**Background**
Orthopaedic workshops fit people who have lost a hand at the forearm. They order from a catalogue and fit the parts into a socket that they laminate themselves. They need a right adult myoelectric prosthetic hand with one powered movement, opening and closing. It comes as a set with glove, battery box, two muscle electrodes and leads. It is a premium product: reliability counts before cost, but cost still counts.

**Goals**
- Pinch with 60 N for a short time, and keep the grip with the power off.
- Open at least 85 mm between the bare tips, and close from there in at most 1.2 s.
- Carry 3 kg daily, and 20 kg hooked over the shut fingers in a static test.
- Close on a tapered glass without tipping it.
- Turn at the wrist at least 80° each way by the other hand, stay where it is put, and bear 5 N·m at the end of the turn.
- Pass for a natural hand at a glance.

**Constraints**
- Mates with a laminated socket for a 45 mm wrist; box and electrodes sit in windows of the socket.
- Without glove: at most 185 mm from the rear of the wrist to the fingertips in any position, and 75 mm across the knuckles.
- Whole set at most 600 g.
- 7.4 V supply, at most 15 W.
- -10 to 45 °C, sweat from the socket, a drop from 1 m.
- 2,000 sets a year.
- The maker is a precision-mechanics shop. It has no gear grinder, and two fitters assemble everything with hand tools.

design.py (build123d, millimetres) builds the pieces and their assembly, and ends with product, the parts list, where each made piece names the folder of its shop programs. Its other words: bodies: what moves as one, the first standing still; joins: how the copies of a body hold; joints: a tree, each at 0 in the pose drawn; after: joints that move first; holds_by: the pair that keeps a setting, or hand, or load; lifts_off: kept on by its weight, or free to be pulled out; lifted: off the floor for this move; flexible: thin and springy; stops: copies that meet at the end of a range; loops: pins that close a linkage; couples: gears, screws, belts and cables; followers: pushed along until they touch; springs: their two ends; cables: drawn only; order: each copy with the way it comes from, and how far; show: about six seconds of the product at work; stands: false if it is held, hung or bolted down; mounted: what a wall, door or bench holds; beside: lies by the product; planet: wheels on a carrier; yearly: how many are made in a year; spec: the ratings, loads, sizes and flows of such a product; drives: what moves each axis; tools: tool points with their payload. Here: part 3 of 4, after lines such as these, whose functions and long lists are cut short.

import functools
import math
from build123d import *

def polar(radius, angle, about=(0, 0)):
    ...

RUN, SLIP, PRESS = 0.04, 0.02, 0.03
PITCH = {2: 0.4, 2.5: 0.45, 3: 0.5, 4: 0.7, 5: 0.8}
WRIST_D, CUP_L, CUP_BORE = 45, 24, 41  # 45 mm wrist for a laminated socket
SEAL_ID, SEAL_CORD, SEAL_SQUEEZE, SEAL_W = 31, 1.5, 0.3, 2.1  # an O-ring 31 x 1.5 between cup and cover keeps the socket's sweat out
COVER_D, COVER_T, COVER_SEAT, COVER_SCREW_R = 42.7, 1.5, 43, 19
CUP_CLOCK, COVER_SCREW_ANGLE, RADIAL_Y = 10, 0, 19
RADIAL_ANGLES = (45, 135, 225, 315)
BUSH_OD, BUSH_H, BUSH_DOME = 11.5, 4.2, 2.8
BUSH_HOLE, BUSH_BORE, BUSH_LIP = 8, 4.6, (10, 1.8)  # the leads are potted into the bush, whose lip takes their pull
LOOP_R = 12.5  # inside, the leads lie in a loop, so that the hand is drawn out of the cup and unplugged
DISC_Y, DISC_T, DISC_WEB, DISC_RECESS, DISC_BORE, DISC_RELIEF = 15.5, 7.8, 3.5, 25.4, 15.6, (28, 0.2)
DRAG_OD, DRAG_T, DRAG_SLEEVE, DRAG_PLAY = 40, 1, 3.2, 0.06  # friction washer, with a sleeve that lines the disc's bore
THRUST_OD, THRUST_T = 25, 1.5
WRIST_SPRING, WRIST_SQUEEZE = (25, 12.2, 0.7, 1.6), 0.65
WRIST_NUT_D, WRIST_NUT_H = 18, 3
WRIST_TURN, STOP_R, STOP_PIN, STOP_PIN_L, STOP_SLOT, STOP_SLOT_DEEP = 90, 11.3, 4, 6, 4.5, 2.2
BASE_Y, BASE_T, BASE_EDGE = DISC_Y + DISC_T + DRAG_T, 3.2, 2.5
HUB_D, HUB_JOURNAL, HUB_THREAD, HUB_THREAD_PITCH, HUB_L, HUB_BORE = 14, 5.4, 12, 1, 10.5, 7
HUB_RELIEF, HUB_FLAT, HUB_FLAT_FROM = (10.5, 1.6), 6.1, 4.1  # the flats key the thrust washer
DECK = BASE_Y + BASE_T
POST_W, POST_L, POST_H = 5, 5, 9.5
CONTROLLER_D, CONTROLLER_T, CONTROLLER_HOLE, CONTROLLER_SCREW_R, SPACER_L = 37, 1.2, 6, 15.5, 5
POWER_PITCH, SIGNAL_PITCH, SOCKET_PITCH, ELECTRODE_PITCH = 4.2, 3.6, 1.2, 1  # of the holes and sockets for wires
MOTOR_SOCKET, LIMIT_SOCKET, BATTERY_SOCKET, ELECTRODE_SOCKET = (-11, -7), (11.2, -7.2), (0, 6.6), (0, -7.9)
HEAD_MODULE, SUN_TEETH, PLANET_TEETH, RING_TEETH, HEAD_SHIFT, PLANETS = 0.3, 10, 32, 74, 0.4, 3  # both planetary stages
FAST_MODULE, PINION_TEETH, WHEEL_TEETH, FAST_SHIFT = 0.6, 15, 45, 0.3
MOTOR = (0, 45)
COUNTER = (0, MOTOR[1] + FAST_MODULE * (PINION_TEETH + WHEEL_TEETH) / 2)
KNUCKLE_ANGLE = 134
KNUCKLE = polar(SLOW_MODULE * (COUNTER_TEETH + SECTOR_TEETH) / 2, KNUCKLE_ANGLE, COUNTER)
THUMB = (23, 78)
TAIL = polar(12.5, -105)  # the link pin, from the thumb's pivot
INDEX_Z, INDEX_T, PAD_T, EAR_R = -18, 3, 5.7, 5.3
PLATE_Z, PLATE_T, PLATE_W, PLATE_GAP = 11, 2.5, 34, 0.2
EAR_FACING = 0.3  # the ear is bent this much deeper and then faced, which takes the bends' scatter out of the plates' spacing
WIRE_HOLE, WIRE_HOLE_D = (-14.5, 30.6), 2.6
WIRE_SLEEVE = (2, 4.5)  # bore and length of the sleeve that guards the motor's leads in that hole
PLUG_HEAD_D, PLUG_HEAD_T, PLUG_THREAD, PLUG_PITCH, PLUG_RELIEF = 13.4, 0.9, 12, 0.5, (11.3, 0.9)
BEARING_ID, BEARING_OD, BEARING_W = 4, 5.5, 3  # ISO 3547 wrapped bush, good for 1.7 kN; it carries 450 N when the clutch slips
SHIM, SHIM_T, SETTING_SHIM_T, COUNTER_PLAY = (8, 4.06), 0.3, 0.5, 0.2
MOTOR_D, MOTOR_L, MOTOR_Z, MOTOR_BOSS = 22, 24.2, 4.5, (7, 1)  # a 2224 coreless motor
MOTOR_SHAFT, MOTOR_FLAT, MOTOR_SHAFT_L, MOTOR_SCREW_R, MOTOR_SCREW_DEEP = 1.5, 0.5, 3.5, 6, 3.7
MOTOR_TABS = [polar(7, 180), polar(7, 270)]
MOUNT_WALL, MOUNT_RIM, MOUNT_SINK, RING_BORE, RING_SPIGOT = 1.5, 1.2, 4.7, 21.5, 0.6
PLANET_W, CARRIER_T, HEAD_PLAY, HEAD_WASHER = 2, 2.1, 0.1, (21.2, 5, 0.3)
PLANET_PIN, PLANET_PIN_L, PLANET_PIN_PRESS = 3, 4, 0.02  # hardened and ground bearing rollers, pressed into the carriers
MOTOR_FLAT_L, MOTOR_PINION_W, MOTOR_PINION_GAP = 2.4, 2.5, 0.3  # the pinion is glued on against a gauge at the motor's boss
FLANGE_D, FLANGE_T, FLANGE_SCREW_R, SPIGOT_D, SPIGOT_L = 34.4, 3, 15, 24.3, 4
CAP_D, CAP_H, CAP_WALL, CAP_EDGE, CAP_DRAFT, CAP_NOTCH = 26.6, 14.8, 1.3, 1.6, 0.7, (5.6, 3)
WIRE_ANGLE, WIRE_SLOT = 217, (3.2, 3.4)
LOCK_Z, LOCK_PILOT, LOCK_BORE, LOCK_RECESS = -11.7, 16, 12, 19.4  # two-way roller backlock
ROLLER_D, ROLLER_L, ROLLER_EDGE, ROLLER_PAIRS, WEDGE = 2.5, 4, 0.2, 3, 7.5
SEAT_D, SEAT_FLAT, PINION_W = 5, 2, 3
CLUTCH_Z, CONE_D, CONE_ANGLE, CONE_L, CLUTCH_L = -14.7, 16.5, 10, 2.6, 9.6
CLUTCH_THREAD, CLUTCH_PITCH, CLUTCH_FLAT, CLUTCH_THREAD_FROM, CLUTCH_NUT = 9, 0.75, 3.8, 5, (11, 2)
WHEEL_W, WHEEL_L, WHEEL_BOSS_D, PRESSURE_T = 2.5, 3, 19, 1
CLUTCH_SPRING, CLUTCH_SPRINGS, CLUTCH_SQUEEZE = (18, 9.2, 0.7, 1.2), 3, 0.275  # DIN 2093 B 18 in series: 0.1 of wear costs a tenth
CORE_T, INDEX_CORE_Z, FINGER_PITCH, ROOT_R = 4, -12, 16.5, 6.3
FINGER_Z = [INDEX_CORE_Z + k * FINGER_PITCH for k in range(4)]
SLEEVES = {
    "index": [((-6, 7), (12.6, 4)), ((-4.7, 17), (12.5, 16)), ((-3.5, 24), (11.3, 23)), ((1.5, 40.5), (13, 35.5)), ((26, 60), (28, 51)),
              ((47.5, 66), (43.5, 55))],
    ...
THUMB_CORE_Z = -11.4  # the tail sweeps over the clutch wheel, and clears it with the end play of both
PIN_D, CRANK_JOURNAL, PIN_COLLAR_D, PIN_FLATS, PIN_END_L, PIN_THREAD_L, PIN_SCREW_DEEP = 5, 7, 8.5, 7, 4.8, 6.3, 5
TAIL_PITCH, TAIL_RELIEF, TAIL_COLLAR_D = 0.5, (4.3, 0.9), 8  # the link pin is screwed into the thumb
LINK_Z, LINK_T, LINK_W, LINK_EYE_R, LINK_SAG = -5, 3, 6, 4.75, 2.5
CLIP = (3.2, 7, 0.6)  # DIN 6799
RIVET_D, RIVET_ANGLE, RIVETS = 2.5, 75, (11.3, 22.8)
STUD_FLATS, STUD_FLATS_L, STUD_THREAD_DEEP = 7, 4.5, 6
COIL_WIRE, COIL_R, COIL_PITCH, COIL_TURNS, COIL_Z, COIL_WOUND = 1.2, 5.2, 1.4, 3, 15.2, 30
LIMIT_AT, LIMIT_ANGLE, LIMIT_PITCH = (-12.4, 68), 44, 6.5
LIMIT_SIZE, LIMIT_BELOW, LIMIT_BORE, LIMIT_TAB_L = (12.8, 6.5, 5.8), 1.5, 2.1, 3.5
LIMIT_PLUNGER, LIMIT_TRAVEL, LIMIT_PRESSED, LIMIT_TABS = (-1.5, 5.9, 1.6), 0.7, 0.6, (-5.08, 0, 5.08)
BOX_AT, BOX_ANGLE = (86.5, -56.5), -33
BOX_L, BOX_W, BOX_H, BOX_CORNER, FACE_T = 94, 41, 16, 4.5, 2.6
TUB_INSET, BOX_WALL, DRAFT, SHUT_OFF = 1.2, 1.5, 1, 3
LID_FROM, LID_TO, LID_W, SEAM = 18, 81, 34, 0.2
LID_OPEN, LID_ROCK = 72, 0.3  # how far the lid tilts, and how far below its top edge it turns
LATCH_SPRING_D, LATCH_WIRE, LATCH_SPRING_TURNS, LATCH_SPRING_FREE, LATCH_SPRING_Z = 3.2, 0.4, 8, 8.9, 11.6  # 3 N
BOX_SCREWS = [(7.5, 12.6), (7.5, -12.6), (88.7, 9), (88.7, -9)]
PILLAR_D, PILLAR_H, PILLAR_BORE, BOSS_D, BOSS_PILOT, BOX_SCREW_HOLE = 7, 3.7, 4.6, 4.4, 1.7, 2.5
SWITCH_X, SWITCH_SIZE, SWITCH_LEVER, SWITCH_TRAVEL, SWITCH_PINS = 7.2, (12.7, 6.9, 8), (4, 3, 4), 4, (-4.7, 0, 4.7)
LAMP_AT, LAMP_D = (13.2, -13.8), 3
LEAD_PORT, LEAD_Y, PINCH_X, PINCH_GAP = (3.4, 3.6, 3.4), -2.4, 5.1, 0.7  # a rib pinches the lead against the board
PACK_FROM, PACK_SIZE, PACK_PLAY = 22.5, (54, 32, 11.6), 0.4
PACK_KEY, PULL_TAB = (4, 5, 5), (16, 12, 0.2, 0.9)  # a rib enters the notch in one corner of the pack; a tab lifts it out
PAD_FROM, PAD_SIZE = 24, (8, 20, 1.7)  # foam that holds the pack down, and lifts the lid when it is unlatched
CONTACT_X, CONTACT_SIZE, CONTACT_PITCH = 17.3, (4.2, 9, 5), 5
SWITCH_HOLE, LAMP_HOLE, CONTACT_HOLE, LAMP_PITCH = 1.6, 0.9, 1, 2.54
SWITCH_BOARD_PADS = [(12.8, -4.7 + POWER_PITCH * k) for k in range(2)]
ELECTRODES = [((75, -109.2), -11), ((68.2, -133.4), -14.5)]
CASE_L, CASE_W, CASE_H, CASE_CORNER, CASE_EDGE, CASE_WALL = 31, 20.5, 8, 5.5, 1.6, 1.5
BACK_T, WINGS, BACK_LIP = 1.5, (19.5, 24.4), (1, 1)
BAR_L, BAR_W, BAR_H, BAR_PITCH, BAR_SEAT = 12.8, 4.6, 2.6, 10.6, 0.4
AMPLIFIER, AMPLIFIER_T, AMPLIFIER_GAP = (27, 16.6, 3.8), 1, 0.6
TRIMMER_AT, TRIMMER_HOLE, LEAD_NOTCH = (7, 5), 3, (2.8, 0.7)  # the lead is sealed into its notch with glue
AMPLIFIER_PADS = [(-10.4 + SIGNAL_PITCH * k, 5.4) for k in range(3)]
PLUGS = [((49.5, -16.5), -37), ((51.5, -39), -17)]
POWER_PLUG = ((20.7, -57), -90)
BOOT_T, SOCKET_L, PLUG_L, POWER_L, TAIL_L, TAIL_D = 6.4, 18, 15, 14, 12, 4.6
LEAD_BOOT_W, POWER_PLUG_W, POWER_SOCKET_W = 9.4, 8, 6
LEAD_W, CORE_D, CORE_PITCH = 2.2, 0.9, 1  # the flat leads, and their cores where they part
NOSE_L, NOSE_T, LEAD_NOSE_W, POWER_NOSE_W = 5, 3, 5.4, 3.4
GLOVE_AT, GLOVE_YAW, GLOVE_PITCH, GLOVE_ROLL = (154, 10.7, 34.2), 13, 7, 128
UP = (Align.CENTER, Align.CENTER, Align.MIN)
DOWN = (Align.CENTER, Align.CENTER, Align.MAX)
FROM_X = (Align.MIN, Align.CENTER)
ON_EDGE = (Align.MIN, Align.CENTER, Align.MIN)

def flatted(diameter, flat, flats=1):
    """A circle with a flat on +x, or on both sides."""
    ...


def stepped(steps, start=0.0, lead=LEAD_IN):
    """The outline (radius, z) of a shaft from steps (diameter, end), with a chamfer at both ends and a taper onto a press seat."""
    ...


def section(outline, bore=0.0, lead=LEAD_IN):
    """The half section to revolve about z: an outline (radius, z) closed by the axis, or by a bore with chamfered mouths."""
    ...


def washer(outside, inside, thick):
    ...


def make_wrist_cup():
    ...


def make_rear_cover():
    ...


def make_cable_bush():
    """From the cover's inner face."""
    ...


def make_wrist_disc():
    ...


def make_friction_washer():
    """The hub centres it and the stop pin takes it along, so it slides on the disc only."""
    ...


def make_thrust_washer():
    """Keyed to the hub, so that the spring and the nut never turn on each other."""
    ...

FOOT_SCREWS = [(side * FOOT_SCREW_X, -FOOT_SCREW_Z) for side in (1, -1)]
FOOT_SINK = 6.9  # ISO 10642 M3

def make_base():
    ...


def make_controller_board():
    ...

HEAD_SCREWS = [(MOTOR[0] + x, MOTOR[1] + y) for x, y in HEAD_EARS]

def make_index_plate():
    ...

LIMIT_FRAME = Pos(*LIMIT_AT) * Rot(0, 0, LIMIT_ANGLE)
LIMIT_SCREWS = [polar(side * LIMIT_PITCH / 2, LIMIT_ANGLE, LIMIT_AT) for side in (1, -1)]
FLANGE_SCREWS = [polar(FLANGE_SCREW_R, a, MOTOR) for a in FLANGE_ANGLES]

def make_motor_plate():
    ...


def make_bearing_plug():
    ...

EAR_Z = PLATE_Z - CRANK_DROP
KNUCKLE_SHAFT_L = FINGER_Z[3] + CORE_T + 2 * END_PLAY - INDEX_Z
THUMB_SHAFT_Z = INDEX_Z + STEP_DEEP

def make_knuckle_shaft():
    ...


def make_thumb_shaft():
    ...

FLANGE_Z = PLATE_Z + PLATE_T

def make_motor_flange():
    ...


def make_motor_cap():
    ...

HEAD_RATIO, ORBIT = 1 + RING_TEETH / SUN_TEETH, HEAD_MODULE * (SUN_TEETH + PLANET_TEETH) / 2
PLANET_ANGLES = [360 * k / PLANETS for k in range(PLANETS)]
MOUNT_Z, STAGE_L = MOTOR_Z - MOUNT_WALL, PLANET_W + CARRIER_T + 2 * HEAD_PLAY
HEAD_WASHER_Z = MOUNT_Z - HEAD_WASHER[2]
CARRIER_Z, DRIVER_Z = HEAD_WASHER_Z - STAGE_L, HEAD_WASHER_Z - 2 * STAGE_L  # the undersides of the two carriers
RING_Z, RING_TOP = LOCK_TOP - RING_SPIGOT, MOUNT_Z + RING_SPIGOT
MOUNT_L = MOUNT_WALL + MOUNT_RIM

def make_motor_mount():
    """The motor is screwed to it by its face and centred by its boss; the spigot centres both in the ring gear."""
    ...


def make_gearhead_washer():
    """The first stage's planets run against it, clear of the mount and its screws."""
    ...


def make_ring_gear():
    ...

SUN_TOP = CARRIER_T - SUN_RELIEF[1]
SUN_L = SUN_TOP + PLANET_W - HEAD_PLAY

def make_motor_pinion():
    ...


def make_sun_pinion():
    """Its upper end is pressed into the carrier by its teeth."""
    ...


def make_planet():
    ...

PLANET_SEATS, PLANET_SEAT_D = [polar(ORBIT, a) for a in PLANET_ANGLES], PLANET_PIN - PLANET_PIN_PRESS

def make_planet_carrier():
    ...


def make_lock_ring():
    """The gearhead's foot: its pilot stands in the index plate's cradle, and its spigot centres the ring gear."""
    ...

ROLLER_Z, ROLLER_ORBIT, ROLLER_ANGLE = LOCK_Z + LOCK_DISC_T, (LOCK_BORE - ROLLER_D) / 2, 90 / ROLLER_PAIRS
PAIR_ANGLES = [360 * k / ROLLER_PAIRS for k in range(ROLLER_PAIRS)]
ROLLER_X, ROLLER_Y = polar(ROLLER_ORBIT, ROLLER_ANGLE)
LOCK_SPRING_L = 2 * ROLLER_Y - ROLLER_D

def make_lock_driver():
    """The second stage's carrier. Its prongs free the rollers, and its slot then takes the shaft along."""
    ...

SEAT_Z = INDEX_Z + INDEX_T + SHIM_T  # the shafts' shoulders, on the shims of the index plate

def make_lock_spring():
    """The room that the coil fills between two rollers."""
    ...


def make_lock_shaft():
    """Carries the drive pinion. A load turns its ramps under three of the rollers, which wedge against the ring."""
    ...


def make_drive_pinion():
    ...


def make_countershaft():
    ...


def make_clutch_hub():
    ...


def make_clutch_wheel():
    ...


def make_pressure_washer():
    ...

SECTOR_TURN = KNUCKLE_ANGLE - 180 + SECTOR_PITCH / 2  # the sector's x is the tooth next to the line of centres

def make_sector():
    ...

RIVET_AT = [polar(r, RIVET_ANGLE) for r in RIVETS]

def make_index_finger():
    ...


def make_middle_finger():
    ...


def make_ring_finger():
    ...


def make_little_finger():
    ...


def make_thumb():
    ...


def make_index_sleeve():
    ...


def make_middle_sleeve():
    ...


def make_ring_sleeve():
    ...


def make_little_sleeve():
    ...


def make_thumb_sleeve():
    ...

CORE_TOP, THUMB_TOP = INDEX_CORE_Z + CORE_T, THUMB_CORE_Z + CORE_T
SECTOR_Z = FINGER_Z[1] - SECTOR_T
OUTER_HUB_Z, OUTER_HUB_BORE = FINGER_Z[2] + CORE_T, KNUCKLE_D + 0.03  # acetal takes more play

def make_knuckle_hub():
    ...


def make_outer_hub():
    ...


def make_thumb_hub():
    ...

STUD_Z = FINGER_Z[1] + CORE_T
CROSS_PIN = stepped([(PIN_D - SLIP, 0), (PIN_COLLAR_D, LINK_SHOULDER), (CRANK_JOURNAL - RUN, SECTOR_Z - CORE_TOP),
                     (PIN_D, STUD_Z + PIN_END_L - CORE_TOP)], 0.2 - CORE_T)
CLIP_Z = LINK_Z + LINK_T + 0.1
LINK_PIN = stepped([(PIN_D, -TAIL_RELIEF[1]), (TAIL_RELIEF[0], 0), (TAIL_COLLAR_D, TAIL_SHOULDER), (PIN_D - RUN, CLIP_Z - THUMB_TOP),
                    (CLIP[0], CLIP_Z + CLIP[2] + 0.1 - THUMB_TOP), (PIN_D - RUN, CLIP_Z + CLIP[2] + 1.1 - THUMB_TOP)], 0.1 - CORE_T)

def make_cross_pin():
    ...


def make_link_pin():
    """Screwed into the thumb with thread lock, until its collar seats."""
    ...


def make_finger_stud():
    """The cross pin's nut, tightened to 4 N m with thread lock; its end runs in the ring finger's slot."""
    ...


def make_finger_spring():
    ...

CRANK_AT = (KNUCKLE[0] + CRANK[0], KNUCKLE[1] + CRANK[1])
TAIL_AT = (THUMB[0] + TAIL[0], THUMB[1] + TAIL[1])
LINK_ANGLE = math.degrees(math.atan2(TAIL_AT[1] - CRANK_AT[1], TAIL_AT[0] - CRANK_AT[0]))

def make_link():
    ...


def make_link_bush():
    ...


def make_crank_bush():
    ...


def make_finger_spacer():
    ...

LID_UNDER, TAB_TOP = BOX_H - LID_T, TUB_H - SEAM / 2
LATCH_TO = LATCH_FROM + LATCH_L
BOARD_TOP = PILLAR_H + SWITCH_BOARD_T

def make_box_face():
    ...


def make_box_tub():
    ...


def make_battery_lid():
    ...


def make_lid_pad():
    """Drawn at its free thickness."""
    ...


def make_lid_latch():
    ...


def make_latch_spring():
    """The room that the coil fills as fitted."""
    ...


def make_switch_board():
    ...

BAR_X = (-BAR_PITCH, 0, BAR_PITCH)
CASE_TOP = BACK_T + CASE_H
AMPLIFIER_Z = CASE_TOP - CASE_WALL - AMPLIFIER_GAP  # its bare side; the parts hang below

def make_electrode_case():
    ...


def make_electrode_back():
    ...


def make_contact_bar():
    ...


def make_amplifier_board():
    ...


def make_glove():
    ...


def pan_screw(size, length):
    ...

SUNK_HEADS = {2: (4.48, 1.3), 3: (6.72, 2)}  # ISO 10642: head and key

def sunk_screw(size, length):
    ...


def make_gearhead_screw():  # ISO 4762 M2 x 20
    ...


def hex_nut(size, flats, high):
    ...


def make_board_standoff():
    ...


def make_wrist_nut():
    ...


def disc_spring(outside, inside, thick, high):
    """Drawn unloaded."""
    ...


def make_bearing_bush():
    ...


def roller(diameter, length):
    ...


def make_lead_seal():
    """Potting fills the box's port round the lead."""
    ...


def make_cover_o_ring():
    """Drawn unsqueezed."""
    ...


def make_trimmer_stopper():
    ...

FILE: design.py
def make_stop_pin():
    with BuildPart() as pin:
        revolve(section(stepped([(STOP_PIN, STOP_PIN_L)])), Axis.Z)
    return pin.part


def rivet(grip):
    with BuildPart() as pin:
        Cylinder(RIVET_D / 2, grip, align=DOWN)
        with BuildSketch(Plane.XZ):
            for z, way in ((0, 1), (-grip, -1)):
                with BuildLine():
                    Polyline((0, z + way * 1.5), (0, z), (2.2, z))
                    TangentArc((0, z + way * 1.5), (2.2, z), tangent=(1, 0))
                make_face()
        revolve(axis=Axis.Z)
    return pin.part


def make_link_clip():
    groove, outside, thick = CLIP
    with BuildPart() as clip:
        with BuildSketch():
            Circle(outside / 2)
            Circle(groove / 2, mode=Mode.SUBTRACT)
            Rectangle(outside, 0.85 * groove, align=FROM_X, mode=Mode.SUBTRACT)
        extrude(amount=thick)
    return clip.part


def make_motor():
    """The face lies on z = 0; boss and shaft point down."""
    with BuildPart() as motor:
        revolve(section(stepped([(MOTOR_BOSS[0] - SLIP, 0), (MOTOR_D, MOTOR_L)], -MOTOR_BOSS[1], 0.2)), Axis.Z)
        Cylinder(MOTOR_SHAFT / 2 + 0.02, 8, mode=Mode.SUBTRACT)
        with PolarLocations(MOTOR_SCREW_R, 6):
            Cylinder(2 / 2, MOTOR_SCREW_DEEP, align=UP, mode=Mode.SUBTRACT)
        with Locations(*[(*tab, MOTOR_L) for tab in MOTOR_TABS]):
            Box(1.5, 1.5, 0.4, align=UP)
    return motor.part


def make_motor_shaft():
    with BuildPart() as shaft:
        extrude(flatted(MOTOR_SHAFT, MOTOR_FLAT), -MOTOR_SHAFT_L)
        with Locations((0, 0, MOTOR_FLAT_L - MOTOR_SHAFT_L)):
            Cylinder(MOTOR_SHAFT / 2, MOTOR_SHAFT_L - MOTOR_FLAT_L + 3.95, align=UP)
    return shaft.part


def make_limit_switch():
    long, high, thick = LIMIT_SIZE
    with BuildPart() as case:
        with Locations((0, high / 2 - LIMIT_BELOW)):
            Box(long, high, thick, align=UP)
        chamfer(case.edges().filter_by(Axis.Z), 0.4)
        with Locations((LIMIT_PITCH / 2, 0), (-LIMIT_PITCH / 2, 0)):
            Cylinder(LIMIT_BORE / 2, thick, align=UP, mode=Mode.SUBTRACT)
        with Locations(Location((LIMIT_PLUNGER[0], high - LIMIT_BELOW - 1, thick / 2), (90, 0, 0))):
            Cylinder(LIMIT_PLUNGER[2] / 2 + 0.05, 2.4, mode=Mode.SUBTRACT)
        with BuildSketch(Plane.XY.offset(thick - 1.2)):
            with Locations((0, high / 2 - LIMIT_BELOW)):
                Rectangle(long, high)
                Rectangle(long - 0.4, high - 0.4, mode=Mode.SUBTRACT)
        extrude(amount=0.15, mode=Mode.SUBTRACT)  # joint of case and cover
    return case.part


def make_limit_plunger():
    x, top, diameter = LIMIT_PLUNGER
    with BuildPart() as plunger:
        with Locations(Location((x, top, LIMIT_SIZE[2] / 2), (90, 0, 0))):
            Cylinder(diameter / 2, 2.1, align=UP)
        fillet(plunger.edges().group_by(Axis.Y)[-1], diameter / 5)
    return plunger.part


def make_limit_terminals():
    with BuildPart() as tabs:
        with Locations(*[(x, -LIMIT_BELOW - LIMIT_TAB_L / 2, LIMIT_SIZE[2] / 2) for x in LIMIT_TABS]):
            Box(0.5, LIMIT_TAB_L, 1.2)
    return tabs.part


def make_power_switch():
    with BuildPart() as body:
        Box(*SWITCH_SIZE, align=UP)
        with Locations((0, 0, SWITCH_SIZE[2])):
            Box(SWITCH_LEVER[0] + SWITCH_TRAVEL, SWITCH_LEVER[1] + 0.2, 2, mode=Mode.SUBTRACT)
        with Locations(*[(x, 0) for x in SWITCH_PINS]):
            Box(1.2, 0.4, 2.4, align=DOWN)
    return body.part


def make_switch_lever():
    with BuildPart() as lever:
        with Locations((-SWITCH_TRAVEL / 2, 0, SWITCH_SIZE[2] - 0.95)):
            Box(*SWITCH_LEVER[:2], SWITCH_LEVER[2] + 0.95, align=UP)
    return lever.part


LAMP_Z = BOX_H - 5


def make_lamp():
    with BuildPart() as lamp:
        Cylinder(LAMP_D / 2, 5.2, align=UP)
        fillet(lamp.edges().sort_by(Axis.Z)[-1], LAMP_D / 2 - 0.1)
        Cylinder(1.9, 1, align=UP)
        with GridLocations(LAMP_PITCH, 0, 2, 1):
            Box(0.5, 0.5, LAMP_Z - PILLAR_H + 1, align=DOWN)
    return lamp.part


def make_battery():
    with BuildPart() as pack:
        Box(*PACK_SIZE, align=(Align.MIN, Align.CENTER, Align.MIN))
        fillet(pack.edges().filter_by(Axis.X), 1.5)
        with Locations((0, (PACK_SIZE[1] - PACK_KEY[1]) / 2)):
            Box(*PACK_KEY, align=ON_EDGE, mode=Mode.SUBTRACT)
        (long, wide, thick, rise), end, top = PULL_TAB, PACK_SIZE[0] - 2, PACK_SIZE[2]
        with BuildSketch(Plane.XZ):
            Polygon((end, top), (end, top + thick), (end - 4, top + thick), (end - long, top + rise), (end - long, top + rise - thick), (end - 4, top),
                    align=None)
        extrude(amount=wide / 2, both=True)
    return pack.part


def make_battery_contacts():
    """Two sprung plungers in a block, drawn pressed in by 1 mm."""
    with BuildPart() as block:
        Box(*CONTACT_SIZE, align=UP)
        with Locations(*[Location((0, side * CONTACT_PITCH / 2, CONTACT_SIZE[2] / 2), (0, 90, 0)) for side in (1, -1)]):
            Cylinder(0.9, PACK_FROM - CONTACT_X, align=UP)
        fillet(block.edges().group_by(Axis.X)[-1], 0.7)
        with GridLocations(0, CONTACT_PITCH, 1, 2):
            Cylinder(0.4, 2.4, align=DOWN)
    return block.part


def inline_half(long, tail, wide, nose_wide, plug):
    """Half of an inline pair, along x from the joint: a boot that tapers into a tail, with the plug's nose or the hollow for it."""
    stations = [(0, wide - 1, BOOT_T - 0.8), (1, wide, BOOT_T), (long - 4, wide, BOOT_T), (long, TAIL_D + 0.8, TAIL_D)]
    with BuildPart() as half:
        for x, across, high in stations + [(long + TAIL_L, TAIL_D, TAIL_D - 1)] * tail:
            with BuildSketch(Plane.YZ.offset(x)):
                RectangleRounded(across, high, high / 3)
        loft(ruled=True)
        with BuildSketch(Plane.YZ):
            Rectangle(nose_wide, NOSE_T)
        extrude(amount=-NOSE_L if plug else NOSE_L, mode=Mode.ADD if plug else Mode.SUBTRACT)
    return half.part


def make_lead_plug():
    return inline_half(PLUG_L, False, LEAD_BOOT_W, LEAD_NOSE_W, True)


def make_lead_socket():
    return inline_half(SOCKET_L, True, LEAD_BOOT_W, LEAD_NOSE_W, False)


def make_power_plug():
    return inline_half(POWER_L, False, POWER_PLUG_W, POWER_NOSE_W, True)


def make_power_socket():
    return inline_half(POWER_L, True, POWER_SOCKET_W, POWER_NOSE_W, False)


# ---------------------------------------------------------------- places

HAND = Pos(0, 0, WRIST_D / 2)
WRIST = HAND * Rot(-90, 0, 0)
CUP = WRIST * Rot(0, 0, CUP_CLOCK)
FLIP = Rot(180, 0, 0)
BOX = Pos(*BOX_AT) * Rot(0, 0, BOX_ANGLE)
SWITCH = BOX * Pos(SWITCH_X, 0, BOARD_TOP) * Rot(0, 0, -90)
SENSORS = [Pos(*place) * Rot(0, 0, angle) for place, angle in ELECTRODES]
AMPLIFIERS = [place * Pos(0, 0, AMPLIFIER_Z) * FLIP for place in SENSORS]
PAIRS = [Pos(*place, BOOT_T / 2) * Rot(0, 0, angle) for place, angle in PLUGS + [POWER_PLUG]]
CONTROLLER_Y = DISC_Y - SPACER_L
CONTROLLER = CUP * Pos(0, 0, CONTROLLER_Y) * FLIP
LIMIT = HAND * LIMIT_FRAME * Pos(0, 0, PLATE_Z - LIMIT_SIZE[2])


def on(axis, z, angle=0):
    """On one of the hand's axes, at that height."""
    return HAND * Pos(*axis, z) * Rot(0, 0, angle)


PLANET_PLACES = [on(polar(ORBIT, a, MOTOR), z + CARRIER_T + HEAD_PLAY, (180 - a * (RING_TEETH - PLANET_TEETH)) / PLANET_TEETH)
                 for z in (CARRIER_Z, DRIVER_Z) for a in PLANET_ANGLES]


def at(place, *point):
    return [round(v, 3) for v in (place * Pos(*point)).position]


def way(place, *direction):
    return [round(v, 4) for v in (place * Pos(*direction)).position - place.position]


if __name__ == "__main__":
    plug, bush, planet, clutch_spring = make_bearing_plug(), make_bearing_bush(), make_planet(), disc_spring(*CLUTCH_SPRING)
    plugs = [on(MOTOR, INDEX_Z), on(COUNTER, INDEX_Z), on(COUNTER, FLANGE_Z) * FLIP]
    finger_spacer, bar, amplifier, stopper = make_finger_spacer(), make_contact_bar(), make_amplifier_board(), make_trimmer_stopper()
    case, back, lead_plug, lead_socket = make_electrode_case(), make_electrode_back(), make_lead_plug(), make_lead_socket()

    m3x6, m2_5x6, m2_5x10, m2x4, m2x5, m2x10 = (pan_screw(*size) for size in ((3, 6), (2.5, 6), (2.5, 10), (2, 4), (2, 5), (2, 10)))
    tapper, foot_screw, motor_screw, head_screw = pan_screw(2.2, 9.5), sunk_screw(3, 10), sunk_screw(2, 4), make_gearhead_screw()
    standoff, switch_nut, finger_rivet, shim = make_board_standoff(), hex_nut(2, 4, 1.6), rivet(FINGER_PITCH + CORE_T), washer(*SHIM, SHIM_T)
    planet_pin, lock_roller, lock_spring = roller(PLANET_PIN, PLANET_PIN_L), roller(ROLLER_D, ROLLER_L), make_lock_spring()
    rivets = [(KNUCKLE[0] + x, KNUCKLE[1] + y) for x, y in RIVET_AT]
    spring_z, spring_h = CLUTCH_Z + WHEEL_L + PRESSURE_T, CLUTCH_SPRING[3] - CLUTCH_SQUEEZE
    spring_middles = [on(COUNTER, spring_z + (k + 0.5) * spring_h) * Rot(180 * k, 0, 0) for k in range(CLUTCH_SPRINGS)]
    thrust_y = DISC_Y + DISC_T - DISC_WEB - THRUST_T
    assembly = Compound(children=[
        CUP * make_wrist_cup(),  # Wrist cup-1
        CUP * Pos(0, 0, DISC_Y) * make_wrist_disc(),  # Wrist disc-1
        *[CUP * Rot(0, 0, a) * Pos(WRIST_D / 2, 0, RADIAL_Y) * Rot(0, 90, 0) * m3x6 for a in RADIAL_ANGLES],  # Wrist screw
        CUP * make_rear_cover(),  # Rear cover-1
        CUP * Pos(0, 0, COVER_T + SEAL_W - SEAL_CORD / 2) * make_cover_o_ring(),  # Cover O-ring-1
        CUP * Pos(0, 0, COVER_T) * make_cable_bush(),  # Cable bush-1
        *[CUP * Pos(*polar(COVER_SCREW_R, COVER_SCREW_ANGLE + a)) * FLIP * m2x5 for a in (0, 180)],  # Cover screw
        CONTROLLER * make_controller_board(),  # Controller board-1
        *[CUP * Pos(0, side * CONTROLLER_SCREW_R, DISC_Y) * FLIP * standoff for side in (1, -1)],  # Board standoff
        *[CUP * Pos(0, side * CONTROLLER_SCREW_R, CONTROLLER_Y - CONTROLLER_T) * FLIP * m2x4 for side in (1, -1)],  # Board screw
        WRIST * Pos(0, 0, BASE_Y - DRAG_T) * make_friction_washer(),  # Friction washer-1
        WRIST * Pos(0, 0, BASE_Y) * make_base(),  # Base-1
        WRIST * Pos(STOP_R, 0, DECK - STOP_PIN_L) * make_stop_pin(),  # Wrist stop pin-1
        WRIST * Pos(0, 0, thrust_y) * make_thrust_washer(),  # Thrust washer-1
        WRIST * Pos(0, 0, thrust_y) * FLIP * disc_spring(*WRIST_SPRING),  # Wrist spring-1
        WRIST * Pos(0, 0, thrust_y - WRIST_SPRING[3] + WRIST_SQUEEZE - WRIST_NUT_H) * make_wrist_nut(),  # Wrist nut, thread lock-1
        HAND * Pos(0, 0, INDEX_Z) * make_index_plate(),  # Index plate-1
        *[WRIST * Pos(x, y, BASE_Y + (FOOT_SINK - SUNK_HEADS[3][0]) / 2) * FLIP * foot_screw for x, y in FOOT_SCREWS],  # Foot screw
        HAND * Pos(0, 0, PLATE_Z) * make_motor_plate(),  # Motor plate-1
        *[place * plug for place in plugs],  # Bearing plug
        *[place * Pos(0, 0, INDEX_T - BEARING_W) * bush for place in plugs],  # Bearing bush
        *[place * Pos(0, 0, INDEX_T) * shim for place in plugs[:2]],  # Thrust shim
        plugs[2] * Pos(0, 0, INDEX_T) * washer(*SHIM, SETTING_SHIM_T),  # Setting shim-1
        on(KNUCKLE, INDEX_Z) * make_knuckle_shaft(),  # Knuckle shaft-1
        on(KNUCKLE, INDEX_Z + KNUCKLE_SHAFT_L) * pan_screw(4, 6),  # Knuckle screw, thread lock-1
        on(THUMB, THUMB_SHAFT_Z) * make_thumb_shaft(),  # Thumb shaft-1
        on(THUMB, EAR_Z + PLATE_T - EAR_FACING) * m3x6,  # Thumb screw, thread lock-1
        on(WIRE_HOLE, PLATE_Z + (PLATE_T - WIRE_SLEEVE[1]) / 2) * washer(WIRE_HOLE_D, *WIRE_SLEEVE),  # Wire sleeve-1
        LIMIT * make_limit_switch(),  # Limit switch-1
        LIMIT * make_limit_plunger(),  # Limit plunger-1
        LIMIT * make_limit_terminals(),  # Limit terminals-1
        *[on(place, FLANGE_Z) * m2x10 for place in LIMIT_SCREWS],  # Switch screw
        *[on(place, PLATE_Z - LIMIT_SIZE[2]) * FLIP * switch_nut for place in LIMIT_SCREWS],  # Switch nut
        on(MOTOR, MOTOR_Z) * make_motor(),  # Motor-1
        on(MOTOR, MOTOR_Z) * make_motor_shaft(),  # Motor shaft-1
        on(MOTOR, MOTOR_Z - MOTOR_BOSS[1] - MOTOR_PINION_GAP - MOTOR_PINION_W) * make_motor_pinion(),  # Motor pinion-1
        on(MOTOR, MOUNT_Z) * make_motor_mount(),  # Motor mount-1
        *[on(polar(MOTOR_SCREW_R, a, MOTOR), MOUNT_Z + (MOUNT_SINK - SUNK_HEADS[2][0]) / 2) * FLIP * motor_screw for a in PLANET_ANGLES],  # Motor screw
        on(MOTOR, RING_Z) * make_ring_gear(),  # Ring gear-1
        on(MOTOR, HEAD_WASHER_Z) * make_gearhead_washer(),  # Gearhead washer-1
        *[place * planet for place in PLANET_PLACES],  # Planet
        *[on(MOTOR, z) * Pos(seat) * planet_pin for z in (CARRIER_Z, DRIVER_Z) for seat in PLANET_SEATS],  # Planet pin
        on(MOTOR, CARRIER_Z) * make_planet_carrier(),  # Planet carrier-1
        on(MOTOR, CARRIER_Z + SUN_TOP - SUN_L) * make_sun_pinion(),  # Sun pinion-1
        *[on(place, MOUNT_Z + MOUNT_L) * head_screw for place in HEAD_SCREWS],  # Gearhead screw
        on(MOTOR, FLANGE_Z) * make_motor_flange(),  # Motor flange-1
        *[on(place, FLANGE_Z + FLANGE_T) * m2_5x6 for place in FLANGE_SCREWS[:2]],  # Flange screw
        *[on(place, FLANGE_Z + FLANGE_T) * m2_5x10 for place in FLANGE_SCREWS[2:]],  # Post screw
        on(MOTOR, FLANGE_Z + FLANGE_T) * make_motor_cap(),  # Motor cap-1
        on(MOTOR, LOCK_Z) * make_lock_ring(),  # Lock ring-1
        on(MOTOR, DRIVER_Z) * make_lock_driver(),  # Lock driver-1
        *[on(MOTOR, ROLLER_Z, a) * Pos(ROLLER_X, side * ROLLER_Y) * lock_roller for a in PAIR_ANGLES for side in (1, -1)],  # Lock roller
        *[on(MOTOR, ROLLER_Z + ROLLER_L / 2, a) * Pos(ROLLER_X, LOCK_SPRING_L / 2) * Rot(90, 0, 0) * lock_spring for a in PAIR_ANGLES],  # Lock spring
        on(MOTOR, SEAT_Z) * make_lock_shaft(),  # Lock shaft-1
        on(MOTOR, LOCK_Z - PINION_W) * make_drive_pinion(),  # Drive pinion-1
        on(COUNTER, SEAT_Z, KNUCKLE_ANGLE) * make_countershaft(),  # Countershaft-1
        on(COUNTER, CLUTCH_Z, KNUCKLE_ANGLE) * make_clutch_hub(),  # Clutch hub-1
        on(COUNTER, CLUTCH_Z, 90 + 90 * PINION_TEETH / WHEEL_TEETH) * make_clutch_wheel(),  # Clutch wheel-1
        on(COUNTER, CLUTCH_Z + WHEEL_L, KNUCKLE_ANGLE) * make_pressure_washer(),  # Pressure washer-1
        *[place * Pos(0, 0, -CLUTCH_SPRING[3] / 2) * clutch_spring for place in spring_middles],  # Clutch spring
        on(COUNTER, spring_z + CLUTCH_SPRINGS * spring_h) * hex_nut(CLUTCH_THREAD, *CLUTCH_NUT),  # Clutch nut, thread lock-1
        on(KNUCKLE, SECTOR_Z, SECTOR_TURN) * make_sector(),  # Sector-1
        on(KNUCKLE, CORE_TOP) * make_knuckle_hub(),  # Knuckle hub-1
        on(KNUCKLE, OUTER_HUB_Z) * make_outer_hub(),  # Outer hub-1
        on(KNUCKLE, FINGER_Z[0]) * make_index_finger(),  # Index finger-1
        on(KNUCKLE, FINGER_Z[1]) * make_middle_finger(),  # Middle finger-1
        on(KNUCKLE, FINGER_Z[2]) * make_ring_finger(),  # Ring finger-1
        on(KNUCKLE, FINGER_Z[3]) * make_little_finger(),  # Little finger-1
        on(KNUCKLE, FINGER_Z[0] + CORE_T / 2) * make_index_sleeve(),  # Index sleeve-1
        on(KNUCKLE, FINGER_Z[1] + CORE_T / 2) * make_middle_sleeve(),  # Middle sleeve-1
        on(KNUCKLE, FINGER_Z[2] + CORE_T / 2) * make_ring_sleeve(),  # Ring sleeve-1
        on(KNUCKLE, FINGER_Z[3] + CORE_T / 2) * make_little_sleeve(),  # Little sleeve-1
        *[on(place, OUTER_HUB_Z) * finger_spacer for place in rivets],  # Finger spacer
        *[on(place, FINGER_Z[3] + CORE_T) * finger_rivet for place in rivets],  # Rivet
        on(KNUCKLE, COIL_Z) * make_finger_spring(),  # Finger spring-1
        on(CRANK_AT, CORE_TOP) * make_cross_pin(),  # Cross pin-1
        on(CRANK_AT, INDEX_CORE_Z) * FLIP * pan_screw(3, 4),  # Cross pin screw, thread lock-1
        on(CRANK_AT, STUD_Z) * make_finger_stud(),  # Finger stud-1
        on(CRANK_AT, LINK_Z, LINK_ANGLE) * make_link(),  # Link-1
        on(CRANK_AT, LINK_Z) * make_crank_bush(),  # Crank bush-1
        on(TAIL_AT, LINK_Z) * make_link_bush(),  # Link bush-1
        on(THUMB, THUMB_CORE_Z) * make_thumb(),  # Thumb-1
        on(THUMB, THUMB_CORE_Z + CORE_T / 2) * make_thumb_sleeve(),  # Thumb sleeve-1
        on(THUMB, THUMB_TOP) * make_thumb_hub(),  # Thumb hub-1
        on(TAIL_AT, THUMB_TOP) * make_link_pin(),  # Link pin-1
        on(TAIL_AT, CLIP_Z + 0.05, 135) * make_link_clip(),  # Link clip-1
        BOX * make_box_tub(),  # Box tub-1
        BOX * make_lead_seal(),  # Lead seal-1
        BOX * make_box_face(),  # Box face-1
        BOX * make_battery_lid(),  # Battery lid-1
        BOX * Pos(PAD_FROM, 0, LID_UNDER - PAD_SIZE[2]) * make_lid_pad(),  # Lid pad-1
        BOX * make_lid_latch(),  # Lid latch-1
        BOX * Pos(LATCH_TO, 0, LATCH_SPRING_Z) * Rot(0, 90, 0) * make_latch_spring(),  # Latch spring-1
        *[BOX * Pos(x, y, PILLAR_H - BOX_WALL) * FLIP * tapper for x, y in BOX_SCREWS],  # Box screw
        BOX * Pos(0, 0, PILLAR_H) * make_switch_board(),  # Switch board-1
        SWITCH * make_power_switch(),  # Power switch-1
        SWITCH * make_switch_lever(),  # Switch lever-1
        BOX * Pos(*LAMP_AT, LAMP_Z) * make_lamp(),  # Lamp-1
        BOX * Pos(CONTACT_X, 0, BOARD_TOP) * make_battery_contacts(),  # Battery contacts-1
        BOX * Pos(PACK_FROM, 0, BOX_WALL) * make_battery(),  # Battery-1
        *[place * back for place in SENSORS],  # Electrode back
        *[place * Pos(*TRIMMER_AT) * stopper for place in SENSORS],  # Trimmer stopper
        *[place * Pos(0, 0, BACK_T) * case for place in SENSORS],  # Electrode case
        *[place * Pos(x, 0, CASE_TOP - BAR_SEAT) * bar for place in SENSORS for x in BAR_X],  # Contact bar
        *[place * amplifier for place in AMPLIFIERS],  # Amplifier board
        *[place * lead_socket for place in PAIRS[:2]],  # Lead socket
        *[place * Rot(0, 0, 180) * lead_plug for place in PAIRS[:2]],  # Lead plug
        PAIRS[2] * make_power_socket(),  # Power socket-1
        PAIRS[2] * Rot(0, 0, 180) * make_power_plug(),  # Power plug-1
        Pos(*GLOVE_AT) * Rot(0, 0, GLOVE_YAW) * Rot(GLOVE_PITCH, GLOVE_ROLL, 0) * make_glove(),  # Glove-1
    ])


def made(name, material, finish, **more):
    return {name: {"folder": name.lower().replace(" ", "_"), "material": material, "finish": finish, **more}}


def thread(male, size, pitch, start, end):
    return {"male": male, "d": size, "pitch": pitch, "from": list(start), "to": list(end)}


def copies(name, count, first=1):
    return [f"{name}-{k}" for k in range(first, first + count)]


def put(names, direction=None, travel=None, **more):
    step = {"put": [names] if isinstance(names, str) else names, **more}
    return step if direction is None else {**step, "from": list(direction), "travel": travel}


def cable(diameter, finish, *stops):
    """A smooth run through stops: (body, point), or (body, point, direction) where a hole or a terminal sets the way."""
    points = [Vector(*stop[1]) for stop in stops]
    runs = [b - a for a, b in zip(points, points[1:])]
    ways = [runs[0], *[a * b.length / a.length + b * a.length / b.length for a, b in zip(runs, runs[1:])], runs[-1]]
    return {"d": diameter, "finish": finish,
            "through": [[body, [round(v, 3) for v in point], list(given[0]) if given else [round(v, 3) for v in free.normalized()]]
                        for (body, point, *given), free in zip(stops, ways)]}


def stop_on(body, place, point, direction=None):
    return (body, at(place, *point), way(place, *direction)) if direction else (body, at(place, *point))


def flat_lead(starts, route, pair, end):
    """The cores of a flat lead: each from its own terminal, then side by side along the route, to its pole in one half of an inline pair."""
    points = [Vector(*starts[0][-1][1]), *[Vector(*(*p, CORE_D)[:3]) for p in route], Vector(*at(pair, end, 0, 0))]
    lefts = [Vector(a.Y - b.Y, b.X - a.X).normalized() for a, b in zip(points, points[2:])]
    pitch, inward, cores = LEAD_W / len(starts), -math.copysign(1, end), []
    for k, start in enumerate(starts):
        aside = (k - (len(starts) - 1) / 2) * pitch
        run = [("wrist", p + left * aside) for p, left in zip(points[1:], lefts)]
        cores.append(cable(round(min(CORE_D, pitch), 1), GREY, *start, *run, stop_on("wrist", pair, (end, inward * aside, 0), (inward, 0, 0))))
    return cores


def from_controller(lead, row):
    """From a plug on the controller round the cup in a slack loop, and out through the cable bush, where the three leads lie in rows."""
    socket, poles = {"battery": (BATTERY_SOCKET, [k * SOCKET_PITCH for k in (-1.5, 1.5)]),
                     "extensor": (ELECTRODE_SOCKET, [k * ELECTRODE_PITCH for k in (-0.5, -1.5, -2.5)]),
                     "flexor": (ELECTRODE_SOCKET, [k * ELECTRODE_PITCH for k in (0.5, 1.5, 2.5)])}[lead]
    bearing, inward, cores = math.copysign(90, socket[1]), -math.copysign(1, socket[1]), []
    for k, x in enumerate(poles):
        aside, level = (k - (len(poles) - 1) / 2) * CORE_PITCH, CONTROLLER_Y - COVER_T - 1.8 + row * CORE_PITCH
        loop = [(LOOP_R - 5, 140, level - 1.6), *[(LOOP_R, angle, level) for angle in (200, 260, 320)], (LOOP_R - 4.5, 380, level - 1.6)]
        cores.append([stop_on("wrist", CONTROLLER, (x, socket[1] + 2 * inward, CONTROLLER_T + 1.2), (0, inward, 0)),
                      *[stop_on("wrist", CONTROLLER, (*polar(radius + aside, bearing + angle), z)) for radius, angle, z in loop],
                      *[stop_on("wrist", CONTROLLER, (aside, row * CORE_PITCH, CONTROLLER_Y + out), (0, 0, 1))
                        for out in (-COVER_T - BUSH_LIP[1], BUSH_H)]])
    return cores


def from_electrode(k):
    notch_z = BACK_T + LEAD_NOTCH[1] / 2
    return [[stop_on("wrist", AMPLIFIERS[k], (*pad, AMPLIFIER_T), (-0.2, -0.6, 1)),
             *[stop_on("wrist", SENSORS[k], (x - CASE_L / 2, (1 - n) * LEAD_W / 3, notch_z), (-1, 0, 0)) for x in (CASE_WALL + 1, -1)]]
            for n, pad in enumerate(AMPLIFIER_PADS[::-1])]


def from_box():
    return [[stop_on("wrist", BOX, (*pad, PILLAR_H), (-1, 0, -1)),
             *[stop_on("wrist", BOX, (x, LEAD_Y + (0.5 - n) * CORE_PITCH, z), (-1, 0, 0))
               for x, z in ((PINCH_X, PILLAR_H - PINCH_GAP / 2), (0, LEAD_PORT[2] - CORE_D * 0.7))]]
            for n, pad in enumerate(SWITCH_BOARD_PADS[::-1])]


def to_controller(socket, pole, lane):
    """Down the hollow hub and through the controller to a pole of its socket."""
    x, y = socket[0] + pole * SOCKET_PITCH, socket[1]
    return [*[stop_on(body, HAND, (lane[0], along, lane[1]), (0, -1, 0))
              for body, along in (("frame", DECK), ("frame", BASE_Y - HUB_L), ("wrist", CONTROLLER_Y - CONTROLLER_T))],
            stop_on("wrist", CONTROLLER, (x / 2, y / 4 + pole, CONTROLLER_T + 4)),
            stop_on("wrist", CONTROLLER, (x, y, CONTROLLER_T + 0.5), (0, -0.5, -1))]


def motor_lead(tab, side):
    """From a tab of the motor through the slot in its cap and the hole in the plate."""
    apart, out, top = Vector(polar(side * CORE_PITCH / 2, WIRE_ANGLE + 90)), Vector(polar(1, WIRE_ANGLE)), MOTOR_Z + MOTOR_L + 0.8
    slot, hole = Vector(polar(CAP_D / 2 - 1, WIRE_ANGLE, MOTOR)) + apart, Vector(WIRE_HOLE) + apart
    return [stop_on("frame", HAND, Vector(MOTOR) + Vector(*tab, top - 0.4)), stop_on("frame", HAND, slot + Vector(0, 0, top), out),
            stop_on("frame", HAND, slot + out * 3.4 + Vector(0, 0, top - 3.6), (0, -0.2, -1)),
            *[stop_on("frame", HAND, hole + Vector(0, 0, z), DOWN_Z) for z in (FLANGE_Z + 1, PLATE_Z - POST_L)],
            stop_on("frame", HAND, (-8, DECK + 3.5, 0.6 * side + 0.6), (1, 0, 0))]


def limit_lead(tab, side):
    return [stop_on("frame", LIMIT, (tab, -LIMIT_BELOW - LIMIT_TAB_L, LIMIT_SIZE[2] / 2), (0, -1, 0)),
            stop_on("frame", HAND, (-13.6 - 0.5 * side, 52, 9.4 + side / 2)), stop_on("frame", HAND, (-15, 43, 7.5 + side / 2)),
            stop_on("frame", HAND, (-13.5, 36, 0.5 * side + 1)), stop_on("frame", HAND, (-7, DECK + 3.6, 0.5 * side - 1.5), (1, -0.2, 0))]


BLACK, TAN, SMOKE, GREY = "#18181b anodised aluminium", "#c8914f plastic", "#2e2c24 plastic", "#83877e plastic"
AL, SHEET_AL, GEAR_STEEL, STAINLESS = "aluminium 6061-T6", "aluminium 5052-H32", "case-hardening steel 16MnCr5", "stainless steel 303"
TOUGH_STEEL = "alloy steel 42CrMo4"  # bar bought quenched and tempered
MOTOR_UNIT = "coreless DC motor 2224, 22 x 24.2 mm, 6 V, 8200 rpm, 1.94 ohm, 6.9 mN m an ampere, 6.7 mN m continuous, 21 mN m at stall, flatted shaft"
LIMIT_SWITCH = "subminiature microswitch 12.8 x 6.5 x 5.8, 1 A 125 V, PCB"
SLIDE_SWITCH = "slide switch SPDT, 12.7 x 6.9, 4 mm travel, lever 4, 3 A"
LEAD_PAIR, POWER_PAIR = "keyed inline connector pair with boots, 3 poles, 1 A", "keyed inline connector pair with boots, 2 poles, 3 A"
Z, DOWN_Z, Y, BACK_Y = (0, 0, 1), (0, 0, -1), (0, 1, 0), (0, -1, 0)
CARRIED = {k + 1: "carrier" if k < PLANETS else "drive shaft" for k in range(2 * PLANETS)}  # each planet, and the body that carries it
LID_EDGE = {"at": at(BOX, LID_FROM + SEAM, 0, BOX_H - LID_ROCK), "axis": way(BOX, 0, -1, 0)}

product = {
    "name": "Myoelectric prosthetic hand",
    "yearly": 2000,
    "pieces": {
        **made("Wrist cup", AL, BLACK),
        **made("Wrist disc", AL, "dark grey anodised aluminium"),
        **made("Rear cover", "ABS", "#1c2648 plastic"),
        **made("Cable bush", "TPU", "#d8d4c0 rubber"),
        **made("Friction washer", "acetal (POM)", "black plastic"),
        **made("Thrust washer", "phosphor bronze", "bronze"),
        **made("Base", AL, BLACK, threads=[thread(True, HUB_THREAD, HUB_THREAD_PITCH, (0, 0, -HUB_L), (0, 0, -HUB_JOURNAL - HUB_RELIEF[1]))]),
        **made("Controller board", "FR4", "green"),
        **made("Switch board", "FR4", "green"),
        **made("Amplifier board", "FR4", "green"),
        **made("Index plate", AL, BLACK, threads=[thread(False, PLUG_THREAD, PLUG_PITCH, (*p, 0), (*p, INDEX_T)) for p in (MOTOR, COUNTER)]),
        **made("Motor plate", SHEET_AL, BLACK, threads=[thread(False, PLUG_THREAD, PLUG_PITCH, (*COUNTER, 0), (*COUNTER, PLATE_T))]),
        **made("Bearing plug", STAINLESS, "stainless steel",
               threads=[thread(True, PLUG_THREAD, PLUG_PITCH, (0, 0, PLUG_RELIEF[1]), (0, 0, INDEX_T))]),
        **made("Knuckle shaft", TOUGH_STEEL, "blackened steel"),
        **made("Thumb shaft", TOUGH_STEEL, "blackened steel"),
        **made("Motor flange", AL, BLACK),
        **made("Motor cap", "TPU", "#1e1f23 plastic", flexible=True),
        **made("Motor mount", AL, "dark grey anodised aluminium"),
        **made("Ring gear", TOUGH_STEEL, "blackened steel"),
        **made("Gearhead washer", "spring steel", "steel"),
        **made("Motor pinion", TOUGH_STEEL, "steel"),
        **made("Sun pinion", TOUGH_STEEL, "steel"),
        **made("Planet", TOUGH_STEEL, "steel"),
        **made("Planet carrier", TOUGH_STEEL, "steel"),
        **made("Lock ring", GEAR_STEEL, "blackened steel"),
        **made("Lock driver", TOUGH_STEEL, "steel"),
        **made("Lock shaft", GEAR_STEEL, "blackened steel"),
        **made("Lock spring", "stainless steel 304", "stainless steel"),
        **made("Drive pinion", GEAR_STEEL, "blackened steel"),
        **made("Countershaft", GEAR_STEEL, "blackened steel"),
        **made("Clutch wheel", GEAR_STEEL, "blackened steel"),
        **made("Clutch hub", "phosphor bronze", "bronze",
               threads=[thread(True, CLUTCH_THREAD, CLUTCH_PITCH, (0, 0, CLUTCH_THREAD_FROM), (0, 0, CLUTCH_L))]),
        **made("Pressure washer", "phosphor bronze", "bronze"),
        **made("Sector", GEAR_STEEL, "blackened steel"),
        **made("Link", "structural steel S355", "blackened steel"),
        **made("Link bush", "phosphor bronze", "bronze"),
        **made("Crank bush", "phosphor bronze", "bronze"),
        **made("Knuckle hub", "phosphor bronze", "bronze"),
        **made("Thumb hub", "phosphor bronze", "bronze"),
        **made("Outer hub", "acetal (POM)", "black plastic"),
        **made("Cross pin", TOUGH_STEEL, "blackened steel",
               threads=[thread(True, PIN_D, PITCH[PIN_D], (0, 0, CROSS_PIN[-1][1] - PIN_THREAD_L), (0, 0, CROSS_PIN[-1][1]))]),
        **made("Finger stud", TOUGH_STEEL, "nickel", threads=[thread(False, PIN_D, PITCH[PIN_D], (0, 0, 0), (0, 0, STUD_THREAD_DEEP))]),
        **made("Finger spring", "stainless spring steel 301", "stainless steel"),
        **made("Link pin", TOUGH_STEEL, "blackened steel", threads=[thread(True, PIN_D, TAIL_PITCH, (0, 0, LINK_PIN[0][1]), (0, 0, -TAIL_RELIEF[1]))]),
        **made("Finger spacer", AL, BLACK),
        **{name: piece for core in ("Index finger", "Middle finger", "Ring finger", "Little finger")
           for name, piece in made(core, "aluminium 7075-T6", BLACK).items()},
        **made("Thumb", "aluminium 7075-T6", BLACK, threads=[thread(False, PIN_D, TAIL_PITCH, (*TAIL, 0), (*TAIL, CORE_T))]),
        **{name: piece for digit in SLEEVES for name, piece in made(f"{digit.title()} sleeve", "TPU", SMOKE).items()},
        **made("Box tub", "ABS", TAN),
        **made("Box face", "ABS", TAN),
        **made("Battery lid", "ABS", TAN),
        **made("Lid pad", "foam", "black foam"),
        **made("Lid latch", "ABS", TAN),
        **made("Latch spring", "stainless steel 304", "stainless steel"),
        **made("Electrode case", "ABS", TAN),
        **made("Electrode back", "ABS", TAN),
        **made("Contact bar", "stainless steel 316", "silver"),
        **made("Glove", "silicone", "#c79a68 rubber"),
        # Foot, flange, post, motor, gearhead and switch screws and the bearing plugs get thread lock too
        # The cover's screws are sealed with neutral-cure silicone, as thread lock cracks ABS
        **{name: {"bought": size, "finish": "stainless steel"} for name, size in {
            "Wrist screw": "ISO7045 M3x6", "Cover screw": "ISO7045 M2x5", "Board screw": "ISO7045 M2x4", "Foot screw": "ISO10642 M3x10",
            "Knuckle screw, thread lock": "ISO7045 M4x6", "Thumb screw, thread lock": "ISO7045 M3x6", "Cross pin screw, thread lock": "ISO7045 M3x4",
            "Flange screw": "ISO7045 M2.5x6", "Post screw": "ISO7045 M2.5x10", "Motor screw": "ISO10642 M2x4", "Gearhead screw": "ISO4762 M2x20",
            "Switch screw": "ISO7045 M2x10", "Switch nut": "ISO4032 M2", "Box screw": "TAPPING 2.2x9.5", "Wrist stop pin": "ISO2338 4x6"}.items()},
        "Link clip": {"bought": "DIN6799 3.2", "finish": "blackened steel"},
        "Rivet": {"bought": "RIVET 2.5x20.5", "material": "copper", "finish": "copper"},
        "Clutch nut, thread lock": {"bought": "thin panel nut M9x0.75, hexagon 11, 2 thick, brass", "material": "brass", "finish": "nickel",
                                    "grams": 0.78, "threads": [thread(False, CLUTCH_THREAD, CLUTCH_PITCH, (0, 0, 0), (0, 0, CLUTCH_NUT[1]))]},

        "Trimmer stopper": {"bought": "flanged silicone stopper for a 3 mm hole", "material": "silicone", "finish": "#c8914f rubber", "grams": 0.03},
        "Lead seal": {"bought": "flexible polyurethane potting compound", "material": "polyurethane", "finish": "#c8914f rubber", "grams": 0.03},
        "Wire sleeve": {"bought": "silicone sleeving, bore 2, wall 0.3", "material": "silicone", "finish": "black rubber", "grams": 0.01},
        "Board standoff": {"bought": "male-female hexagon standoff M2 x 5 + 3, 4 across flats, brass", "material": "brass", "finish": "brass",
                           "grams": 0.58, "threads": [thread(True, 2, PITCH[2], (0, 0, -0.6), (0, 0, -3)),
                                                      thread(False, 2, PITCH[2], (0, 0, SPACER_L), (0, 0, SPACER_L - 3.5))]},
        "Wrist spring": {"bought": "disc spring DIN 2093 C, 25 x 12.2 x 0.7, 600 N", "material": "spring steel 51CrV4",
                         "finish": "phosphated, dark grey", "grams": 2, "flexible": True},
        "Clutch spring": {"bought": "disc spring DIN 2093 B, 18 x 9.2 x 0.7, 566 N", "material": "spring steel 51CrV4",
                          "finish": "phosphated, dark grey", "grams": 1.03, "flexible": True},
        "Wrist nut, thread lock": {"bought": "slotted ring or lock nut M12x1, 4 slots, 18 x 3", "material": "brass", "finish": "nickel", "grams": 3.5,
                                   "threads": [thread(False, HUB_THREAD, HUB_THREAD_PITCH, (0, 0, 0), (0, 0, WRIST_NUT_H))]},
        "Bearing bush": {"bought": "wrapped composite bush 4 x 5.5 x 3", "material": "mild steel strip with sintered bronze and PTFE lining",
                         "finish": "tin-plated steel", "grams": 0.26},
        "Motor": {"bought": MOTOR_UNIT, "material": "steel", "finish": "blackened steel", "grams": 45.9,
                  "threads": [thread(False, 2, PITCH[2], (*polar(MOTOR_SCREW_R, a), 0), (*polar(MOTOR_SCREW_R, a), MOTOR_SCREW_DEEP))
                              for a in range(0, 360, 60)]},
        "Motor shaft": {"bought": MOTOR_UNIT, "material": "stainless steel 420", "finish": "steel", "grams": 0.1},
        **{name: {"bought": f"bearing roller {size}, 100Cr6, hardened and ground", "material": "hardened steel, 60 HRC", "finish": "ground steel",
                  "grams": grams} for name, size, grams in (("Planet pin", "3 x 4", 0.22), ("Lock roller", "2.5 x 4", 0.15))},
        **{name: {"bought": f"shim ring 4 x 8 x {thick}, steel, DIN 988", "material": "steel strip, cold rolled", "finish": "steel", "grams": grams}
           for name, thick, grams in (("Thrust shim", SHIM_T, 0.089), ("Setting shim", SETTING_SHIM_T, 0.148))},
        "Cover O-ring": {"bought": "ORING 31x1.5", "material": "rubber EPDM", "finish": "black rubber"},
        "Limit switch": {"bought": LIMIT_SWITCH, "material": "pbt", "finish": "black plastic", "grams": 0.45},
        "Limit terminals": {"bought": LIMIT_SWITCH, "material": "brass", "finish": "silver-plated", "grams": 0.066},
        "Limit plunger": {"bought": LIMIT_SWITCH, "material": "pbt", "finish": "red plastic", "grams": 0.01},
        "Power switch": {"bought": SLIDE_SWITCH, "material": "zinc steel", "finish": "blackened steel", "grams": 1.5},
        "Switch lever": {"bought": SLIDE_SWITCH, "material": "pom", "finish": "black plastic", "grams": 0.3},
        "Lamp": {"bought": "green LED 3 mm, 2 V 2 mA, long leads", "material": "epoxy", "finish": "#12401c plastic", "grams": 0.1},
        "Battery": {"bought": "lithium polymer battery pack 7.4 V 0.75 Ah with protection board and thermistor, end contacts, keyed case, pull tab",
                    "material": "lithium cell", "finish": "blue plastic", "grams": 38},
        "Battery contacts": {"bought": "sprung battery connector, 2 poles, 5 mm pitch, 3 A", "material": "pbt", "finish": "black plastic",
                             "grams": 0.4},
        **{name: {"bought": pair, "material": "pvc", "finish": "#e9e4dc plastic", "grams": grams} for name, pair, grams in (
            ("Lead socket", LEAD_PAIR, 1.3), ("Lead plug", LEAD_PAIR, 1), ("Power socket", POWER_PAIR, 1), ("Power plug", POWER_PAIR, 0.9))},
    },
    "bodies": {
        "wrist": ["Wrist cup-1"],
        "frame": ["Base-1", "Wrist stop pin-1", "Friction washer-1", "Thrust washer-1", "Wrist spring-1", "Wrist nut, thread lock-1",
                  "Index plate-1", *copies("Foot screw", 2), "Motor plate-1", *copies("Bearing plug", 3), *copies("Bearing bush", 3),
                  *copies("Thrust shim", 2), "Setting shim-1", "Gearhead washer-1",
                  "Knuckle shaft-1", "Knuckle screw, thread lock-1", "Thumb shaft-1", "Thumb screw, thread lock-1", "Wire sleeve-1",
                  "Limit switch-1", "Limit terminals-1", *copies("Switch screw", 2), *copies("Switch nut", 2),
                  "Motor-1", "Motor mount-1", *copies("Motor screw", 3), "Ring gear-1", "Lock ring-1", *copies("Gearhead screw", 2),
                  "Motor flange-1", *copies("Flange screw", 2), *copies("Post screw", 2), "Motor cap-1"],
        "rotor": ["Motor shaft-1", "Motor pinion-1"],
        "carrier": ["Planet carrier-1", "Sun pinion-1", *copies("Planet pin", PLANETS)],
        **{f"planet {k}": [f"Planet-{k}"] for k in CARRIED},
        "drive shaft": ["Lock shaft-1", "Lock driver-1", *copies("Planet pin", PLANETS, PLANETS + 1), *copies("Lock roller", 2 * ROLLER_PAIRS),
                        *copies("Lock spring", ROLLER_PAIRS), "Drive pinion-1"],
        "countershaft": ["Countershaft-1", "Clutch hub-1", "Clutch wheel-1", "Pressure washer-1", *copies("Clutch spring", CLUTCH_SPRINGS),
                         "Clutch nut, thread lock-1"],
        "fingers": ["Sector-1", "Knuckle hub-1", *[f"{digit} {piece}-1" for digit in ("Index", "Middle") for piece in ("finger", "sleeve")],
                    "Cross pin-1", "Cross pin screw, thread lock-1", "Finger stud-1", "Finger spring-1"],
        "outer fingers": ["Outer hub-1", *[f"{digit} {piece}-1" for digit in ("Ring", "Little") for piece in ("finger", "sleeve")],
                          *copies("Finger spacer", 2), *copies("Rivet", 2)],
        "link": ["Link-1", "Crank bush-1", "Link bush-1"],
        "thumb": ["Thumb-1", "Thumb sleeve-1", "Thumb hub-1", "Link pin-1", "Link clip-1"],
        "plunger": ["Limit plunger-1"], "lid": ["Battery lid-1", "Lid pad-1"], "latch": ["Lid latch-1"], "lever": ["Switch lever-1"],
    },
    "joins": [
        ["Wrist stop pin-1", "Base-1", "press"], ["Knuckle shaft-1", "Index plate-1", "press"], ["Thumb shaft-1", "Index plate-1", "press"],
        *[[f"Bearing bush-{k}", f"Bearing plug-{k}", "press"] for k in (1, 2, 3)],
        ["Motor pinion-1", "Motor shaft-1", "glue"], ["Sun pinion-1", "Planet carrier-1", "press"], ["Wire sleeve-1", "Motor plate-1", "glue"],
        ["Motor cap-1", "Motor flange-1", "press"],  # stretched over the grooved spigot
        ["Drive pinion-1", "Lock shaft-1", "glue"], ["Clutch hub-1", "Countershaft-1", "press"],
        *[[f"Rivet-{k}", "Little finger-1", "stake"] for k in (1, 2)],
        *[[f"Planet pin-{k}", "Planet carrier-1" if k <= PLANETS else "Lock driver-1", "press"] for k in CARRIED],
        ["Crank bush-1", "Link-1", "press"], ["Link bush-1", "Link-1", "press"],
        ["Thumb hub-1", "Thumb-1", "press"], ["Lid pad-1", "Battery lid-1", "glue"], ["Lead seal-1", "Box tub-1", "glue"],
        ["Battery-1", "Box tub-1", "rests"],  # between ribs, pressed endwise by its contacts and shut in by the lid
        *[[part, "Switch board-1", "solder"] for part in ("Power switch-1", "Lamp-1", "Battery contacts-1")],
        *[[f"Contact bar-{k + 1}", f"{into}-{k // 3 + 1}", join] for k in range(6)
          for into, join in (("Electrode case", "glue"), ("Amplifier board", "solder"))],
        *[[f"Electrode back-{k}", f"Electrode case-{k}", "glue"] for k in (1, 2)],
        *[[f"Trimmer stopper-{k}", f"Electrode back-{k}", "press"] for k in (1, 2)],
    ],
